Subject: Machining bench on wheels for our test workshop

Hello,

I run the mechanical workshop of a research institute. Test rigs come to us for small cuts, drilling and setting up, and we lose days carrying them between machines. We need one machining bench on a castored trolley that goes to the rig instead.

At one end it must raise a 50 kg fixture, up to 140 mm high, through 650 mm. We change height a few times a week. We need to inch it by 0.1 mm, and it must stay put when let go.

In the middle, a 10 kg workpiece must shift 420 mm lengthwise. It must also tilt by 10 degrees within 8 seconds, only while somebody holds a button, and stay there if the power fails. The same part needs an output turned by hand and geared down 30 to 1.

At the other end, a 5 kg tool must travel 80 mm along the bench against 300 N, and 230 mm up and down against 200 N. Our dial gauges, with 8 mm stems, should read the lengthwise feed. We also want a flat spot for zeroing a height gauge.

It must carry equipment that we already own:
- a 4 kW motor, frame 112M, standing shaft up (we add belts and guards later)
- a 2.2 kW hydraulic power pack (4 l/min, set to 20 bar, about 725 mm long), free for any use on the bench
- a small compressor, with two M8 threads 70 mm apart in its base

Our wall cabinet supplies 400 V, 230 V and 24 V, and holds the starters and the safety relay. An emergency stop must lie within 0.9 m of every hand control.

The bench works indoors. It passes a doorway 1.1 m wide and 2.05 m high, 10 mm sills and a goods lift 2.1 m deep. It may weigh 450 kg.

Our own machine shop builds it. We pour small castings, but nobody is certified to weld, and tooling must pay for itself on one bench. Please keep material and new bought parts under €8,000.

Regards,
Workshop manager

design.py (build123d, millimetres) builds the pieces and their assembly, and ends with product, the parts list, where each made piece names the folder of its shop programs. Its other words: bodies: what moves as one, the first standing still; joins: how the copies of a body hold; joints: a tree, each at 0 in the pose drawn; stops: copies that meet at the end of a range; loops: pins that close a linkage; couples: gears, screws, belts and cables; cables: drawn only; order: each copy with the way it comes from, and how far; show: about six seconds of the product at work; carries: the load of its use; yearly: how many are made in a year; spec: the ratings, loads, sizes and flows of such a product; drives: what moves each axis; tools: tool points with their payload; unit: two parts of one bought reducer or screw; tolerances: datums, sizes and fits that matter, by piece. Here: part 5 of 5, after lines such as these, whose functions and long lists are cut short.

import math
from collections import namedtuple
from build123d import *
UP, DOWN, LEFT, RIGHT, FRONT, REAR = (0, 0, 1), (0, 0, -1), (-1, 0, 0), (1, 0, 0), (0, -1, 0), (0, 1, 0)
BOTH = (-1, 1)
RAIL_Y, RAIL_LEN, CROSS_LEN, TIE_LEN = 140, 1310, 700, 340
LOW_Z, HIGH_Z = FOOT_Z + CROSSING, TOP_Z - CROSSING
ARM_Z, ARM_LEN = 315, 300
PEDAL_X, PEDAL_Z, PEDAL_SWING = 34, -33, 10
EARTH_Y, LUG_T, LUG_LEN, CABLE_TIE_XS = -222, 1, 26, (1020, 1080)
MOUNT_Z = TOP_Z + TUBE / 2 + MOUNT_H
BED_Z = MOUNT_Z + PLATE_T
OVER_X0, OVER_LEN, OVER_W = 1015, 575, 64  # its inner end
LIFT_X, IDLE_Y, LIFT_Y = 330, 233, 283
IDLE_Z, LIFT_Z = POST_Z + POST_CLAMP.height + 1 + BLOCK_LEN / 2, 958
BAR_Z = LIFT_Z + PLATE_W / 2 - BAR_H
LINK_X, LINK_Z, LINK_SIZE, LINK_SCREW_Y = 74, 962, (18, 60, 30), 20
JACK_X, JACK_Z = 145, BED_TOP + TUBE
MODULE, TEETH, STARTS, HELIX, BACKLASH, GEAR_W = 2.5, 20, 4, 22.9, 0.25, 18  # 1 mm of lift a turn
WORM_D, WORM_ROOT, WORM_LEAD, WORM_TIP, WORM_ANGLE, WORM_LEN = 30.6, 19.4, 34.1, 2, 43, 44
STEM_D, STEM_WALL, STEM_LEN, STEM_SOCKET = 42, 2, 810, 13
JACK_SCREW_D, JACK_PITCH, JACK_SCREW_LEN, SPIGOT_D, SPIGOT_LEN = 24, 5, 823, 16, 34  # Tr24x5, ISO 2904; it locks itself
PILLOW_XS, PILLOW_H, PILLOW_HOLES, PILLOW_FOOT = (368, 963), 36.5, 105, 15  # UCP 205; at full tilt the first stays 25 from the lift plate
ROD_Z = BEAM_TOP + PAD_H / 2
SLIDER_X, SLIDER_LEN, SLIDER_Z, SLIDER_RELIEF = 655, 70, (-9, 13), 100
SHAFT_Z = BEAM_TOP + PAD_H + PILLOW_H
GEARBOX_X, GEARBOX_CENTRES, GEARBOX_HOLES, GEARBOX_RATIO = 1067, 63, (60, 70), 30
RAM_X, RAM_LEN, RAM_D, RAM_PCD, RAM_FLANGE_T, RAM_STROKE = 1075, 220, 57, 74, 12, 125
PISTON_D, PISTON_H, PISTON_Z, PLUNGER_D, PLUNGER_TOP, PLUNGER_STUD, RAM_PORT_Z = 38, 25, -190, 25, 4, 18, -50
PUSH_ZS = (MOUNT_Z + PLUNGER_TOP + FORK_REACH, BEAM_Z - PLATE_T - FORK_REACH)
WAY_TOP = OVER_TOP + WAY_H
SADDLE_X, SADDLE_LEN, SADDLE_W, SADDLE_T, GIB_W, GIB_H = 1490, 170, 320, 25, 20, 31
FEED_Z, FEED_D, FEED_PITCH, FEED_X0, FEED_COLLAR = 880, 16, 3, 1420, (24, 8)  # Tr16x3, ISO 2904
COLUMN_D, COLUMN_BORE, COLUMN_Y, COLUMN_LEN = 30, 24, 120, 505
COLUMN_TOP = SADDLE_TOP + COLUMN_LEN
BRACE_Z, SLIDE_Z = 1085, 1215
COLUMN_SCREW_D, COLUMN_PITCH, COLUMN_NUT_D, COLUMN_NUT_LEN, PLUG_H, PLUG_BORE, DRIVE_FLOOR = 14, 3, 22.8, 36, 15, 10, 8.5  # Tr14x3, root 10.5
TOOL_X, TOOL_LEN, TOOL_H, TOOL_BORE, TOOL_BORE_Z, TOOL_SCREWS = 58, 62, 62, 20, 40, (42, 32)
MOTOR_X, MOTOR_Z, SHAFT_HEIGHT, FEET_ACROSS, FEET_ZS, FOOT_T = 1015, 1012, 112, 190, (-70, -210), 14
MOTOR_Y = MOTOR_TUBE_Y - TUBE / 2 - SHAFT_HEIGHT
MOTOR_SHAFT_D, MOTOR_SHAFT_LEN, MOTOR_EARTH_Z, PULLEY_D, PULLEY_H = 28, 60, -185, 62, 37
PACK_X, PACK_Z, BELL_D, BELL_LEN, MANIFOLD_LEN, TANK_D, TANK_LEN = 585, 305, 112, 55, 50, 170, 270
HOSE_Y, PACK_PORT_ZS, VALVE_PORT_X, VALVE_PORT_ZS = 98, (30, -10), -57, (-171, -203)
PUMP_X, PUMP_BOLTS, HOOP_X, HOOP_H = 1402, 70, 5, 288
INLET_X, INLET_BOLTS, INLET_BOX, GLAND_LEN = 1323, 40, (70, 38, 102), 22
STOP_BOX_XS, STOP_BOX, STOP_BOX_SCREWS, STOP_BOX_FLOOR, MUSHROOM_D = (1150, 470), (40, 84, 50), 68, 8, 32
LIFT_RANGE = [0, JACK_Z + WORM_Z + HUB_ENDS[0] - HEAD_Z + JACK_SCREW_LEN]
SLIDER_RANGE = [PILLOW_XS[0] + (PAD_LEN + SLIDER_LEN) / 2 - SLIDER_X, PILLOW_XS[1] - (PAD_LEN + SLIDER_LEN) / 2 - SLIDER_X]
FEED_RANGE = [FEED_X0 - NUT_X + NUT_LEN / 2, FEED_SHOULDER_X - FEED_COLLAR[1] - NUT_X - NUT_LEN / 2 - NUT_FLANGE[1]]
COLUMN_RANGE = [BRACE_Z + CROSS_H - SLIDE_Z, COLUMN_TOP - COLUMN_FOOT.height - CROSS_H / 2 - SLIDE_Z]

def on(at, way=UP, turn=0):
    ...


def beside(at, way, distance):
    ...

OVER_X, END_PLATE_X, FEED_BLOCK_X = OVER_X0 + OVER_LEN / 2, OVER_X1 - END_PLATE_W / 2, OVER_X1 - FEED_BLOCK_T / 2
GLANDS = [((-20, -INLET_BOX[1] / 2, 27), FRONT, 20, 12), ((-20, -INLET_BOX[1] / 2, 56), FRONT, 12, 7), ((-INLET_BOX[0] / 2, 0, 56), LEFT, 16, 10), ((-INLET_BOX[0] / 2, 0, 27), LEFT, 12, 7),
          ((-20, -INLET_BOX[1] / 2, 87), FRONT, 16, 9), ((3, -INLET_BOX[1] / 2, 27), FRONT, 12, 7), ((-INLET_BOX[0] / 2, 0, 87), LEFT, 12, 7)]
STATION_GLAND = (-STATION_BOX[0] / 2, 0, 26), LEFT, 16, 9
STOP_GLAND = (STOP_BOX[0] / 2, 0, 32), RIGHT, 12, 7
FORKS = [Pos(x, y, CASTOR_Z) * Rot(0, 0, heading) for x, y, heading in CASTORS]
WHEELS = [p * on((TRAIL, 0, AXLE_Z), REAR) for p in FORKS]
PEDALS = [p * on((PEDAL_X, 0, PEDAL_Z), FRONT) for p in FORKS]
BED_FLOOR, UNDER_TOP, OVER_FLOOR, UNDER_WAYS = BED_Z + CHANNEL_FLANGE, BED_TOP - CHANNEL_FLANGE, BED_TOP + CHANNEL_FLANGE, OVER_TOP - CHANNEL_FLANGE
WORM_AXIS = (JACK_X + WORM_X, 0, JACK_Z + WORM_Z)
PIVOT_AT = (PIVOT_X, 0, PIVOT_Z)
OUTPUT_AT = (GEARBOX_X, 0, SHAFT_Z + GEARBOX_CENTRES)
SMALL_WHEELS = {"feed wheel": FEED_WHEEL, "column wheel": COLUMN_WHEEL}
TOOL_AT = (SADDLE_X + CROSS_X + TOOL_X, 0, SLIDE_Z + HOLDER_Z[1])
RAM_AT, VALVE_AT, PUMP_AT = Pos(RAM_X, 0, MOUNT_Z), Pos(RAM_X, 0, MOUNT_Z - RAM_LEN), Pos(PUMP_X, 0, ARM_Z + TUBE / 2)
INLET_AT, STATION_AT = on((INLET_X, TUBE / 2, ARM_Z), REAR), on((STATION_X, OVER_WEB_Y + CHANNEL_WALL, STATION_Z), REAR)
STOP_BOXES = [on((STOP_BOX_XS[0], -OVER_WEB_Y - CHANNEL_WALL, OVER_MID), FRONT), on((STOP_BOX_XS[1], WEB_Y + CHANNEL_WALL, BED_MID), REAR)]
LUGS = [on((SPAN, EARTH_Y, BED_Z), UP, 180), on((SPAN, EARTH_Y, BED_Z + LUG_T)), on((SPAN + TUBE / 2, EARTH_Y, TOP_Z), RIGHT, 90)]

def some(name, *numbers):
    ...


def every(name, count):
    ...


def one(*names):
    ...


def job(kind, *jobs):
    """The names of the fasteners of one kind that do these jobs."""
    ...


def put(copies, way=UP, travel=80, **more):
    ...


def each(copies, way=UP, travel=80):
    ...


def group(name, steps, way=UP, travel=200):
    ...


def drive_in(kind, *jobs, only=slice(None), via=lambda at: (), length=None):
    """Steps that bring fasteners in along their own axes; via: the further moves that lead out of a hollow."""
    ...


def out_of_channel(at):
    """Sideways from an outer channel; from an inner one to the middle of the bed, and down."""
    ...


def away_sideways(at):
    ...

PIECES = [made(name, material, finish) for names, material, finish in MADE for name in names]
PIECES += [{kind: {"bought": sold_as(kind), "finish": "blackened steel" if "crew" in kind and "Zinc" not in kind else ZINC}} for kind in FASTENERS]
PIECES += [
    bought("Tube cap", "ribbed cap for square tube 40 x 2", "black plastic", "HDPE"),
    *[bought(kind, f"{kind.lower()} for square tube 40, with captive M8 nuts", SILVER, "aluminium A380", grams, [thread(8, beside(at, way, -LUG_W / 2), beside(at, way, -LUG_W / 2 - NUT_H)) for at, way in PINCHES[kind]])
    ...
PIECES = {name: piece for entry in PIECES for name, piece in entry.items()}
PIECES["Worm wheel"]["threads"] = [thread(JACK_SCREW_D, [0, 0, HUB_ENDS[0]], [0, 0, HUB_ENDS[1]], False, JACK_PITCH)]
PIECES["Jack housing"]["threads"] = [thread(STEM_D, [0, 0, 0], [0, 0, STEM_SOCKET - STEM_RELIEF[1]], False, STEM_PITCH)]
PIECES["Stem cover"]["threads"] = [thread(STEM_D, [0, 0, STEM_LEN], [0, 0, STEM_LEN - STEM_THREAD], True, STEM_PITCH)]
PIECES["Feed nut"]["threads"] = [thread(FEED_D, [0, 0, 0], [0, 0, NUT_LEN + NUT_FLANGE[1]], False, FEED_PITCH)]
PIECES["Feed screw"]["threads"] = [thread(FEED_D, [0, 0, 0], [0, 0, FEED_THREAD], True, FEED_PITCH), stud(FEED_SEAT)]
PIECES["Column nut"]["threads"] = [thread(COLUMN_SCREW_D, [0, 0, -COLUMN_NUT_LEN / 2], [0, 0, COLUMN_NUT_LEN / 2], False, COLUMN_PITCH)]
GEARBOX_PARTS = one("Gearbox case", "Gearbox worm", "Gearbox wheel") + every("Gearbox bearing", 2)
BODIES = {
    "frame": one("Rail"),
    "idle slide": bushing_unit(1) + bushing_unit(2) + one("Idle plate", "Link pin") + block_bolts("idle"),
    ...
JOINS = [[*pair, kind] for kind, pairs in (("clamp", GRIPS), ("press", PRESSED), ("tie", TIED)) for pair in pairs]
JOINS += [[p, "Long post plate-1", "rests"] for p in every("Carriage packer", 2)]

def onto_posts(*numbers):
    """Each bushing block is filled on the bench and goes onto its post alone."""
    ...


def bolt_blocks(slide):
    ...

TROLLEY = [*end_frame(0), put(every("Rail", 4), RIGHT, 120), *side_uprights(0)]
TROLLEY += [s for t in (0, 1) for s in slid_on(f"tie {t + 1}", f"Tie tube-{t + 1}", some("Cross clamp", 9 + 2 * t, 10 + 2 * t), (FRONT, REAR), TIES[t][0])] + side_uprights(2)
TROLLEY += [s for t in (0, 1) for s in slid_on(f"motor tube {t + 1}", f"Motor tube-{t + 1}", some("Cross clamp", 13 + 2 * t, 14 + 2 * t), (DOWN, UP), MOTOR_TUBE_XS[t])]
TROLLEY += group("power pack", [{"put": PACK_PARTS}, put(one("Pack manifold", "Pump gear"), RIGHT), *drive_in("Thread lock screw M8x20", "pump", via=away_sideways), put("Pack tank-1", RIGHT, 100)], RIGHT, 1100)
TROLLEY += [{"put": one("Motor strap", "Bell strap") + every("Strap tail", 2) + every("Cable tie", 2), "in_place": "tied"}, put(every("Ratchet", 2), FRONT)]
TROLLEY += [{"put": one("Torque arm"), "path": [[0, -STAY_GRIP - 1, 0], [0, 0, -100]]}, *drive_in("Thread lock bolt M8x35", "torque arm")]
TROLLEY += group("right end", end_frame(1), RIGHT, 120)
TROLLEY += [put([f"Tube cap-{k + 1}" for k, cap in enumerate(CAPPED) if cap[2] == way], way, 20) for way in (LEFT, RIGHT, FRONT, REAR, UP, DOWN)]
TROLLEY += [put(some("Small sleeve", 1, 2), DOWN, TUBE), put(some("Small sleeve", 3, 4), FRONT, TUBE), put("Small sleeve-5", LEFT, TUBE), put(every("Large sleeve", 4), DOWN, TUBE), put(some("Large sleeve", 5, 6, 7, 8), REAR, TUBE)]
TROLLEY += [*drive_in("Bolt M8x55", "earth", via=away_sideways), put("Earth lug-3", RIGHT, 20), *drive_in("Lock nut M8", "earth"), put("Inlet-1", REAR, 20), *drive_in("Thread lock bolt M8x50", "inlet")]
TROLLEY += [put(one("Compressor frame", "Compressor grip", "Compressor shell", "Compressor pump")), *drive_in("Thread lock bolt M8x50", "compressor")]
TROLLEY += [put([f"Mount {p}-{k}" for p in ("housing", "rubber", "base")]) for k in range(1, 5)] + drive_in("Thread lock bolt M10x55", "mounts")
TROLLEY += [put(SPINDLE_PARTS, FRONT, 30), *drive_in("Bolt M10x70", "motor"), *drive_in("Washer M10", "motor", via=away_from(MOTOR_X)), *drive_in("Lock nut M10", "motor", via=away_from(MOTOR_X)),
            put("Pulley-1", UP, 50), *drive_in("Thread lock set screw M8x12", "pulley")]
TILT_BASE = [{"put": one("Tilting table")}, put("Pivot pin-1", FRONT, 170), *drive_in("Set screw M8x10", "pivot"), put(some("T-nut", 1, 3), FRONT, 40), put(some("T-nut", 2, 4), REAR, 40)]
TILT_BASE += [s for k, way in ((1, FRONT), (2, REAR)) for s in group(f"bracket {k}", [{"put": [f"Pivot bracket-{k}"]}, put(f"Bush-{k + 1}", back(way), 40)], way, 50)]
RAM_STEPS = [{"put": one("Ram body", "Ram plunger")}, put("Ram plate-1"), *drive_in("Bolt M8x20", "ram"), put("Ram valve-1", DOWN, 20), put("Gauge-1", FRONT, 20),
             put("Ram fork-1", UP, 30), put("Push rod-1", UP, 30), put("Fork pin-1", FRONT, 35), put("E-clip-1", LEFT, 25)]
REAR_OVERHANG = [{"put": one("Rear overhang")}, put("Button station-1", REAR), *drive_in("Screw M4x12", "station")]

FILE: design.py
BED = [{"put": every("Mount plate", 2)}, *each(one("Front inner channel", "Front outer channel", "Rear inner channel", "Rear outer channel")), *drive_in("Zinc screw M10x16", "bed"),
       *each(every("Earth lug", 2), UP, 20), *drive_in("Bolt M8x12", "earth"),
       *group("ram", RAM_STEPS, DOWN, 300), *drive_in("Zinc screw M10x16", "ram plate", via=out_of_channel),
       put(one("Short post plate", "Long post plate")), *drive_in("Bolt M10x25", "post plates"), *drive_in("Nut M10", "post plates"),
       put("Front overhang-1"), *group("rear overhang", REAR_OVERHANG), put(every("Cross web", 2), UP, 130), *drive_in("Thread lock screw M8x20", "cross webs"),  # the webs set the channels' distance
       *drive_in("Zinc screw M10x20", "overhang", via=out_of_channel), *drive_in("Nut M10", "overhang", via=out_of_channel),
       put("Setting disc-1"), *drive_in("Zinc screw M10x20", "disc", via=out_of_channel),
       *group("tilt base", TILT_BASE), *drive_in("Zinc screw M10x20", "brackets", via=out_of_channel),  # the brackets are tightened with the pin in their bushes
       put(every("Bearer", 2)), *drive_in("Bolt M10x55", "bearers"), *drive_in("Nut M10", "bearers", via=out_of_channel)]

thrust = lambda k: [f"Thrust shaft ring-{k}", f"Thrust housing ring-{k}"]
ball = lambda k: [f"Worm bearing inner-{k}", f"Worm bearing outer-{k}"]
JACK_STEPS = [{"put": one("Jack housing")}, *group("worm wheel", [{"put": one("Worm wheel")}, put(thrust(1), DOWN, 25), put(thrust(2), UP, 30)], UP, 90),
              put("Worm-1", REAR, 125, lead=WORM_LEAD, at=WORM_AXIS), put(ball(1), FRONT, 25), put(ball(2), REAR, 55), put("Worm cover-1", FRONT, 15), put("Worm cover-2", REAR, 45), *drive_in("Screw M4x12", "covers"),
              put("Worm seal-1", FRONT, 10), put("Worm seal-2", REAR, 40), put("Grease nipple-1", LEFT, 10),  # the case is packed with grease before its cap goes on
              put("Jack cap-1", UP, 40), *drive_in("Screw M5x20", "jack cap"), *group("jack screw", [{"put": one("Jack screw")}, put("Screw head-1", UP, 40), put("Jack pin-1", LEFT, 45)], UP, 900),
              put("Stop collar-1", DOWN, 30), put("Jack pin-2", LEFT, 45), put("Stem cover-1", DOWN, STEM_LEN), put("Stem plug-1", DOWN, 20),
              put(one("Slip coupling hub", "Slip coupling drum"), REAR, 40), put("Crank shaft-1", REAR, 40), put(every("Crank pin", 2), RIGHT, 25),
              *group("outrigger", [{"put": one("Outrigger")}, put("Bush-1", REAR, 40)], REAR, 90),
              put("Handwheel key-1", DOWN, 10), put("Jack handwheel-1", REAR, 50), put("End washer-1", REAR, 10), *drive_in("Thread lock screw M6x16", "handwheel"), put("Jack handle-1", REAR, 20)]
IDLE_STEPS = [{"put": one("Idle plate")}, *group("link", [{"put": one("Link pin")}, put("Lift link-1", LEFT, 50)], RIGHT, 25)]
CARRIAGE = [{"put": one("Lift plate")}, put("Tool bar-1", LEFT, 20), *drive_in("Screw M8x40", "tool bar")]
# The feet set the posts' centres. The plates are tightened with their blocks on the posts, and the heads with the carriage wound to the top, so both take up those centres
TOWER = [*group("jack", JACK_STEPS, UP, 900), *drive_in("Bolt M8x30", "jack"), put(every("Post clamp", 4)), *drive_in("Bolt M8x30", "post feet"), put(every("Post", 4)), *drive_in("Zinc screw M8x30", "post feet"),
         put(every("Carriage packer", 2)), *onto_posts(1, 2), *group("idle plate", IDLE_STEPS), *bolt_blocks("idle"),
         put("Jack plate-1"), *drive_in("Bolt M8x25", "screw end", "lift link"), *drive_in("Bolt M8x30", "screw head"), *drive_in("Nut M8", "screw head", via=away_sideways, length=10),
         *onto_posts(3, 4), *group("carriage", CARRIAGE), *bolt_blocks("lift"), *drive_in("Bolt M8x25", "jack plate"),
         put(some("Post clamp", 5, 6, 7, 8)), put(one("Short top plate", "Long top plate")), *drive_in("Bolt M8x25", "post heads", via=lambda at: ((0, 0, -100), *away_sideways(at))),
         put(every("Top tie", 2), DOWN), *drive_in("Screw M8x30", "top ties"),
         *drive_in("Zinc screw M8x30", "post heads", via=lambda at: ((0, 0, -100), (0, -at.Y, 0)))]

pillow = lambda k: [f"Pillow block-{k}", f"Pillow insert-{k}"]
SLIDER = [{"put": one("Beam slider")}, put("Slider bush-1", LEFT, 20), put("Slider bush-2", RIGHT, 20)]
RODS = [{"put": every("Guide rod", 2)}, *group("beam slider", SLIDER, LEFT, 380), put("Thumb screw-1", FRONT, 20), put("Rod block-1", LEFT, 50), put("Rod block-2", RIGHT, 50), *drive_in("Set screw M6x8", "rods")]
LINE = [{"put": one("Line shaft")}, put(pillow(1), LEFT, 60), put(pillow(2), RIGHT, 90), *drive_in("Set screw M5x5", "pillows"), put("Shaft key-1", UP, 10), put(GEARBOX_PARTS, RIGHT, 40)]
PAD = [{"put": one("Thrust pad")}, put("Ram fork-2", DOWN, 20), *drive_in("Thread lock bolt M12x25", "fork")]
BEAM_STEPS = [{"put": one("Beam")}, *group("rods", RODS), put("Tail plate-1"), put("Tail pin-1", UP, 20), *drive_in("Screw M6x20", "tail pin"),
              put("Gearbox packing-1"), *group("line", LINE), *drive_in("Washer M10", "pillows"), *drive_in("Bolt M10x55", "pillows"), *group("thrust pad", PAD, DOWN, 30), *drive_in("Bolt M8x65", "gearbox")]
UPPER_PIN = [{"put": ["Fork pin-2"], "path": [[0, -35, 0], [260, 0, 0], [0, 0, -120]]}, {"put": ["E-clip-2"], "path": [[-30, 0, 0], [-70, 0, 0], [0, 200, 0]]}]

race = lambda k: [f"Screw shaft ring-{k}", f"Screw housing ring-{k}"]


def wheel_on(k, name):
    """Key, handwheel, washer and the lock nut that takes up the end play."""
    place = SMALL_WHEELS[name]
    out, side = (tuple(round(v, 3) for v in axis.direction) for axis in (place.z_axis, place.x_axis))
    return [put(f"Wheel key-{k}", side, 10), put(f"Small handwheel-{k}", out, 50), put(job("Washer M8", name), out, 20), put(job("Lock nut M8", name), out, 20), put(f"Small handle-{k}", out, 15)]


def gib_on(k, name, way):
    steps = [{"put": [f"Gib-{k}"]}, put(f"Gib strip-{k}", UP, 25), *drive_in("Set screw M6x25", name), *drive_in("Nut M6", name)]
    return group(name, steps + [put("Clamp lever-3", FRONT, 25)] * (way == FRONT), way, 20)


SLIDE_STEPS = [{"put": ["Cross bar-2"]}, put("Tool holder-1", FRONT, 190), *drive_in("Set screw M8x10", "holder"), put("Tool block-1"), *drive_in("Screw M6x70", "tool block"), *drive_in("Set screw M8x12", "tool"),
               put("Column slider-1", FRONT, 60), put("Column guide-1", REAR, 60),
               put("Guide ring-1", DOWN, 20), put("Guide ring-2", UP, 20), put("Guide ring-3", UP, 40), put("Clamp lever-1", FRONT, 25), put("Clamp lever-2", REAR, 25)]
BRACE = [{"put": ["Cross bar-1"]}, put("Column clamp-1", FRONT, 60), put("Column clamp-2", REAR, 60)]
# Brace and slide are pinched on their cross bars only when they are on the posts, so they take up the posts' centres
SADDLE_STEPS = [{"put": one("Saddle")}, *group("nut hanger", [{"put": one("Nut hanger")}, put("Feed nut-1", RIGHT, 40), *drive_in("Set screw M6x12", "feed nut")], DOWN, 20), *drive_in("Screw M8x40", "nut hanger"),
                put("Feed screw-1", RIGHT, 120), put("End washer-2", LEFT, 10), *drive_in("Thread lock screw M6x16", "feed stop"), put(race(1), RIGHT, 150),
                put(every("Column foot", 2)), *drive_in("Zinc screw M6x20", "column feet"), put("Column plug-1"), put(one("Slotted post", "Column post")), *drive_in("Zinc screw M6x20", "foot pinch"),
                *group("brace", BRACE, UP, COLUMN_LEN), *drive_in("Screw M6x20", "brace bar", "brace posts"), *group("column screw", [{"put": one("Column screw")}, put("Column nut-1", DOWN, 260)], UP, COLUMN_LEN + 10),
                *group("column slide", SLIDE_STEPS, UP, 400), *drive_in("Screw M6x20", "slide bar"), put("Drive key-1", FRONT, 20), *drive_in("Screw M4x12", "drive key"),
                put(race(3), UP, 80), put(some("Column foot", 3, 4), UP, 130), *group("bridge", [{"put": one("Bridge")}, put("Flanged bush-3", UP, 20)], UP, 70),
                *drive_in("Zinc screw M6x20", "column heads"), *drive_in("Zinc screw M6x20", "head pinch"), put(race(4), UP, 60), *wheel_on(2, "column wheel")]
FEED_BEARING = [{"put": one("Feed block")}, put("Flanged bush-1", LEFT, 20), put("Flanged bush-2", RIGHT, 20)]
# The ways are clocked parallel and tightened; only then is each pilot hole drilled on through the channel's flange and reamed for its dowel
FEED = [put("End plate-1", DOWN, 30), *drive_in("Zinc screw M10x20", "end plate"), put(every("Way", 2)), *drive_in("Zinc screw M10x40", "ways"), *drive_in("Nut M10", "ways", via=away_sideways),
        put(every("Way dowel", 4), UP, 45), *group("saddle", SADDLE_STEPS), *gib_on(1, "front gib", FRONT), *gib_on(2, "rear gib", REAR), *drive_in("Screw M6x45", "gibs"), put(every("Gib pin", 4), UP, 55),
        put("Feed packing-1", RIGHT, 40), *group("feed bearing", FEED_BEARING, RIGHT, 140), *drive_in("Bolt M10x25", "feed block"), put(race(2), RIGHT, 110), put("Feed spacer-1", RIGHT, 110), *wheel_on(1, "feed wheel"),
        put("Gauge clamp-1"), *drive_in("Set screw M6x12", "gauge clamp"), put("Thumb screw-2", UP, 20)]
STOP_BUTTONS = [{"put": [f"Stop box-{k}", f"Stop button-{k}"], "path": [[0, s * OVER_W, 0], [100, 0, 0]]} for k, s in zip((1, 2), BOTH)]
STOP_BUTTONS += drive_in("Screw M4x12", "stop boxes", length=STOP_BOX[2] + 6)
ORDER = (TROLLEY + group("bed", BED, UP, 500) + drive_in("Bolt M8x20", "mounts", via=away_sideways) + FEED
         + group("beam", BEAM_STEPS) + drive_in("Bolt M10x45", "beam") + UPPER_PIN + TOWER + STOP_BUTTONS)


def joint(name, kind, parent, body, at, axis, span=None, **more):
    return {"name": name, "type": kind, "on": parent, "moves": body, "at": at, "axis": axis, **({"range": span} if span else {}), **more}


def cable(d, *points, finish="black rubber"):
    return {"d": d, "finish": finish, "through": [["frame", p, way] for p, way in points]}


def mouth(place, at, way):
    """Where a cable runs into a gland or lug, and the way in."""
    spot = place * on(at, way)
    return tuple(round(v, 1) for v in spot.position), tuple(-round(v) for v in spot.z_axis.direction)


def hose(pack_z, valve_z):
    start, end = (PACK_X + BELL_LEN + MANIFOLD_LEN, HOSE_Y, PACK_Z + pack_z), (RAM_X + VALVE_PORT_X, 49, MOUNT_Z - RAM_LEN + valve_z)
    return cable(14, (start, RIGHT), ((end[0] - 49, HOSE_Y, end[2]), RIGHT), (end, FRONT))


INTO_INLET = [mouth(INLET_AT, beside(seat, way, GLAND_LEN), way) for seat, way, _, _ in GLANDS]
INTO_STATION = mouth(STATION_AT, beside(*STATION_GLAND[:2], GLAND_LEN), STATION_GLAND[1])
OUT_OF_STOP = [(mouth(p, beside(*STOP_GLAND[:2], GLAND_LEN), RIGHT)[0], RIGHT) for p in STOP_BOXES]
INTO_LUG = [mouth(p, (LUG_LEN, 0, 4), RIGHT) for p in LUGS]
JACK_TURNS = 360 * TEETH / STARTS / JACK_PITCH  # degrees of the handwheel for each mm of lift

product = {
    "name": "Machining bench with lift tower on a castored trolley",
    "yearly": 1,
    "pieces": PIECES,
    "bodies": BODIES,
    "joins": JOINS,
    "joints": [
        joint("lift", "slide", "frame", "carriage", (LIFT_X, 0, LIFT_Z), UP, LIFT_RANGE),
        joint("jack handwheel", "hinge", "frame", "jack worm", WORM_AXIS, REAR, [v * JACK_TURNS for v in LIFT_RANGE]),
        joint("jack wheel", "hinge", "frame", "jack wheel", (JACK_X, 0, WORM_AXIS[2]), UP),
        joint("idle slide", "slide", "frame", "idle slide", (0, 0, IDLE_Z), UP, LIFT_RANGE),  # it rises and stays with the jack
        joint("ram", "slide", "frame", "plunger", (RAM_X, 0, MOUNT_Z), UP, [0, RAM_STROKE]),
        joint("tilt", "hinge", "frame", "beam", PIVOT_AT, FRONT, [0, 12]),  # the oil that is shut in on both sides of the piston holds it
        joint("push rod", "hinge", "plunger", "push rod", (RAM_X, 0, PUSH_ZS[0]), FRONT),
        joint("beam slider", "slide", "beam", "beam slider", (SLIDER_X, 0, ROD_Z), RIGHT, SLIDER_RANGE, holds_by=one("Thumb screw", "Guide rod")),
        joint("line shaft", "hinge", "beam", "line shaft", (PILLOW_XS[0], 0, SHAFT_Z), RIGHT),  # no motor drives it; it is indexed with a hexagon key in its free end
        joint("gearbox output", "hinge", "beam", "gearbox output", OUTPUT_AT, REAR),
        joint("feed handwheel", "hinge", "frame", "feed screw", (FEED_BLOCK_X, 0, FEED_Z), RIGHT, [-360 * v / FEED_PITCH for v in FEED_RANGE[::-1]]),
        joint("feed", "slide", "frame", "saddle", (SADDLE_X, 0, WAY_TOP), RIGHT, FEED_RANGE),
        joint("column handwheel", "hinge", "saddle", "column screw", (SADDLE_X, -COLUMN_Y, COLUMN_TOP), UP, [-360 * v / COLUMN_PITCH for v in COLUMN_RANGE[::-1]]),
        joint("column", "slide", "saddle", "column slide", (SADDLE_X, 0, SLIDE_Z), UP, COLUMN_RANGE),
        joint("spindle", "hinge", "frame", "spindle", (MOTOR_X, MOTOR_Y, MOTOR_Z), UP),  # its pulley carries no belt and no guard, so it is locked off, and runs only with the setter's key in the station
        joint("pump motor", "hinge", "frame", "pump rotor", (PACK_X, 0, PACK_Z), RIGHT),
        *[joint(f"swivel {k + 1}", "hinge", "frame", f"castor fork {k + 1}", tuple(p.position), UP) for k, p in enumerate(FORKS)],
        *[joint(f"wheel {k + 1}", "hinge", f"castor fork {k + 1}", f"castor wheel {k + 1}", tuple(p.position), tuple(p.z_axis.direction), holds_by=[f"Castor pedal-{k + 1}", f"Castor wheel-{k + 1}"]) for k, p in enumerate(WHEELS)],
        *[joint(f"brake {k + 1}", "hinge", f"castor fork {k + 1}", f"castor pedal {k + 1}", tuple(p.position), tuple(p.z_axis.direction), [0, PEDAL_SWING], holds_by=[f"Castor pedal-{k + 1}", f"Castor fork-{k + 1}"])
          for k, p in enumerate(PEDALS)],
    ],
    "couples": [
        {"follows": "jack wheel", "drive": "jack handwheel", "ratio": -STARTS / TEETH, "between": one("Worm wheel", "Worm")},
        {"follows": "lift", "drive": "jack wheel", "ratio": -JACK_PITCH / 360, "between": one("Jack screw", "Worm wheel")},
        {"follows": "feed", "drive": "feed handwheel", "ratio": -FEED_PITCH / 360, "between": one("Feed nut", "Feed screw")},
        {"follows": "column", "drive": "column handwheel", "ratio": -COLUMN_PITCH / 360, "between": one("Column nut", "Column screw")},
        {"follows": "gearbox output", "drive": "line shaft", "ratio": 1 / GEARBOX_RATIO, "between": one("Gearbox wheel", "Gearbox worm"), "unit": True},
    ],
    "loops": [{"between": ["push rod", "beam"], "at": (RAM_X, 0, PUSH_ZS[1]), "axis": FRONT}, {"between": ["idle slide", "carriage"], "at": (LINK_X, 0, LINK_Z), "axis": RIGHT}],
    "stops": [
        {"joint": "lift", "at": LIFT_RANGE[0], "between": one("Screw head", "Jack cap")},
        {"joint": "lift", "at": LIFT_RANGE[1], "between": one("Stop collar", "Worm wheel")},
        {"joint": "ram", "at": 0, "between": one("Ram plunger", "Ram body")},  # the bottomed ram stops the beam, with room for an arm under it
        *[{"joint": "beam slider", "at": v, "between": ["Beam slider-1", f"Rod block-{k + 1}"]} for k, v in enumerate(SLIDER_RANGE)],
        {"joint": "feed", "at": FEED_RANGE[0], "between": ["Feed nut-1", "End washer-2"]},
        {"joint": "feed", "at": FEED_RANGE[1], "between": one("Feed nut", "Feed screw")},
        {"joint": "column", "at": COLUMN_RANGE[0], "between": one("Column slider", "Column clamp")},
        {"joint": "column", "at": COLUMN_RANGE[1], "between": ["Column slider-1", "Column foot-3"]},
    ],
    "drives": [
        {"joint": "spindle", "by": one("Upright motor stator", "Upright motor rotor"), "rated": 26, "peak": 58, "speed": 8640},
        {"joint": "pump motor", "by": one("Pack motor stator", "Pack motor rotor"), "rated": 14.5, "peak": 28, "speed": 8580},
        {"joint": "ram", "by": one("Ram body", "Ram plunger"), "rated": 2260, "peak": 2260, "speed": 20},  # 20 bar and 1.4 l/min on the piston
    ],
    "tools": [{"on": "Jack plate-1", "at": (JACK_X, 0, BAR_Z), "payload_kg": 50},
              {"on": "Tool block-1", "at": (TOOL_AT[0], 0, TOOL_AT[2] + TOOL_BORE_Z), "payload_kg": 5},
              {"on": "Beam slider-1", "at": (SLIDER_X, 0, ROD_Z + SLIDER_Z[1]), "payload_kg": 10}],
    "carries": [{"on": one(name), "newtons": newtons} for name, newtons in (("Jack plate", 500), ("Tool block", 50), ("Beam slider", 100))],
    # Supplies. The starters (isolator, fuses, contactors, overload relays, no-volt release, safety relay, 24 V supply) stand in a wall cabinet, and feed the inlet.
    #   400 V three-phase, 8.5 A, 19 A at peak, fuses 16 A aM: power poles 1 to 3 (40 A), 4 x 2.5 mm2, to the upright motor's terminal box.
    #   230 V, 14 A, 27 A at peak, fuse 20 A aM: power poles 4 and 5 (40 A), 3 x 2.5 mm2, to the power pack's terminal box. It is started once, and idles to the tank.
    #   230 V, 1 A, fuse 4 A: small poles 1 and 2 (10 A), 3 x 1 mm2, to the compressor's switch.
    #   Stop: small poles 3 to 6, two channels through the break contacts of all three stop buttons, joined in series in the inlet's box: 10 x 0.5 mm2 to the station, 4 x 0.75 mm2 to each stop box.
    #     The safety relay drops all contactors and the 24 V.
    #   Key switch: small poles 9 and 10, by the station's cable, in series with the coil of the upright motor's contactor.
    #   24 V DC, 1.3 A, fuse 2 A: small poles 7 and 8, by the station's cable to the raise and lower buttons, and back through the inlet's box and 4 x 1 mm2 to the valve's two coils.
    #     Without current the valve centres and its check valves lock the ram both ways, however long the pump runs on.
    #   Earth: through each mains cable, and by 6 mm2 bonds from the upright motor's terminal to a bare spot on the bed, which the rubber mounts insulate, and on to the trolley.
    #   Oil, 20 bar: a pressure hose from the manifold to the valve, a return hose to the tank, and a hose from the valve to the ram's rod side. No axis has an encoder or a sensor.
    "cables": [
        cable(12, ((MOTOR_X + 66, MOTOR_Y - 114, MOTOR_Z - 96), RIGHT), ((1146, -372, 902), (0.3, 1, -0.4)), ((1172, -290, 850), (0.45, 0.3, -1)), ((1288, -240, 560), (0.1, 0.2, -1)),
              ((1286, -90, 412), (0, 1, -0.2)), ((1293, 0, 402), (0.2, 1, 0)), INTO_INLET[0]),
        cable(7, ((PUMP_X - 48, 104, ARM_Z + 65), LEFT), ((1327, 92, 381), (-1, -0.8, -0.1)), INTO_INLET[1]),
        cable(10, ((PACK_X - 10, 0, PACK_Z + 128), RIGHT), ((665, 50, 432), (1, 0.5, 0)), ((830, 96, 392), (1, 0.25, -0.5)), ((CABLE_TIE_XS[0] - 10, RAIL_Y, LOW_Z + 25.2), RIGHT),
              ((CABLE_TIE_XS[1] + 10, RAIL_Y, LOW_Z + 25.2), RIGHT), ((1170, 96, 302), (1, -0.5, 0.4)), INTO_INLET[2]),
        cable(7, ((RAM_X - 40, 46, MOUNT_Z - RAM_LEN - 60), REAR), ((1085, 82, 375), (1, 0, -0.4)), ((1190, 52, 318), (1, -0.15, -0.1)), INTO_INLET[3]),
        cable(6, ((MOTOR_X + 119, MOTOR_Y + SHAFT_HEIGHT - FOOT_T / 2, MOTOR_Z + MOTOR_EARTH_Z), RIGHT), ((1160, -222, 790), DOWN), ((1139, EARTH_Y, 712), DOWN), INTO_LUG[0], finish="#9ab820 plastic"),
        cable(6, (INTO_LUG[1][0], RIGHT), ((1246, EARTH_Y, BED_Z + 5), RIGHT), ((1268, EARTH_Y, 658), DOWN), ((1244, EARTH_Y, 637), LEFT), INTO_LUG[2], finish="#9ab820 plastic"),
        cable(9, (INTO_STATION[0], LEFT), ((1178, 144, 852), (0, 1, -0.45)), ((1200, 190, 790), (0.6, 0, -1)), ((1264, 178, 672), (0.35, -0.2, -1)), ((1296, 126, 500), (0.1, -0.2, -1)), INTO_INLET[4]),
        cable(7, OUT_OF_STOP[0], ((1222, -142, 850), (0.4, -1, -0.8)), ((1246, -160, 770), (0.3, 0, -1)), ((1306, -130, 520), (0.1, 0.15, -1)), ((1316, -60, 384), (0, 1, -0.1)),
              ((1320, 20, 384), (0.15, 1, 0)), INTO_INLET[5]),
        cable(7, OUT_OF_STOP[1], ((620, 113, BED_FLOOR + 3.6), RIGHT), ((1228, 112.5, BED_FLOOR + 3.6), RIGHT), ((1266, 106, 645), DOWN), ((1246, 100, 430), (-0.15, 0, -1)), ((1238, 104, 345), DOWN), INTO_INLET[6]),
        cable(12, (mouth(VALVE_AT, (14, 39, -28), REAR)[0], REAR), ((RAM_X + 11, 94, 470), UP), ((RAM_X + 3, 94, 566), UP), mouth(RAM_AT, (0, 44, RAM_PORT_Z), REAR)),
        *[hose(*ports) for ports in zip(PACK_PORT_ZS, VALVE_PORT_ZS)],
    ],
    "order": ORDER,
    "tolerances": {"together": [["Way", "Front overhang"], ["Way", "Rear overhang"]]},
    "show": [
        {"move": {"jack handwheel": 450 * JACK_TURNS, "pump motor": 12800, "ram": 28}, "seconds": 1.5},
        {"move": {"pump motor": 29000, "ram": 64, "beam slider": -180, "line shaft": 720}, "seconds": 1.9},
        {"move": {"pump motor": 42700, "ram": 34, "feed handwheel": 6000, "column handwheel": -18000, "spindle": 1440}, "seconds": 1.6},
        {"move": {"pump motor": 58100, "ram": 0, "jack handwheel": 0, "beam slider": 0, "spindle": 2880}, "seconds": 1.8},
    ],
    "spec": {"grams": 375000, "volts": 400, "watts": 6400,
             "work": [{"drive": drive, "by": "hand", "out": out, "travel": span[1] - span[0], "newtons": newtons}
                      for drive, out, span, newtons in (("jack handwheel", "lift", LIFT_RANGE, 500), ("feed handwheel", "feed", FEED_RANGE, 300), ("column handwheel", "column", COLUMN_RANGE, 200))]},
}
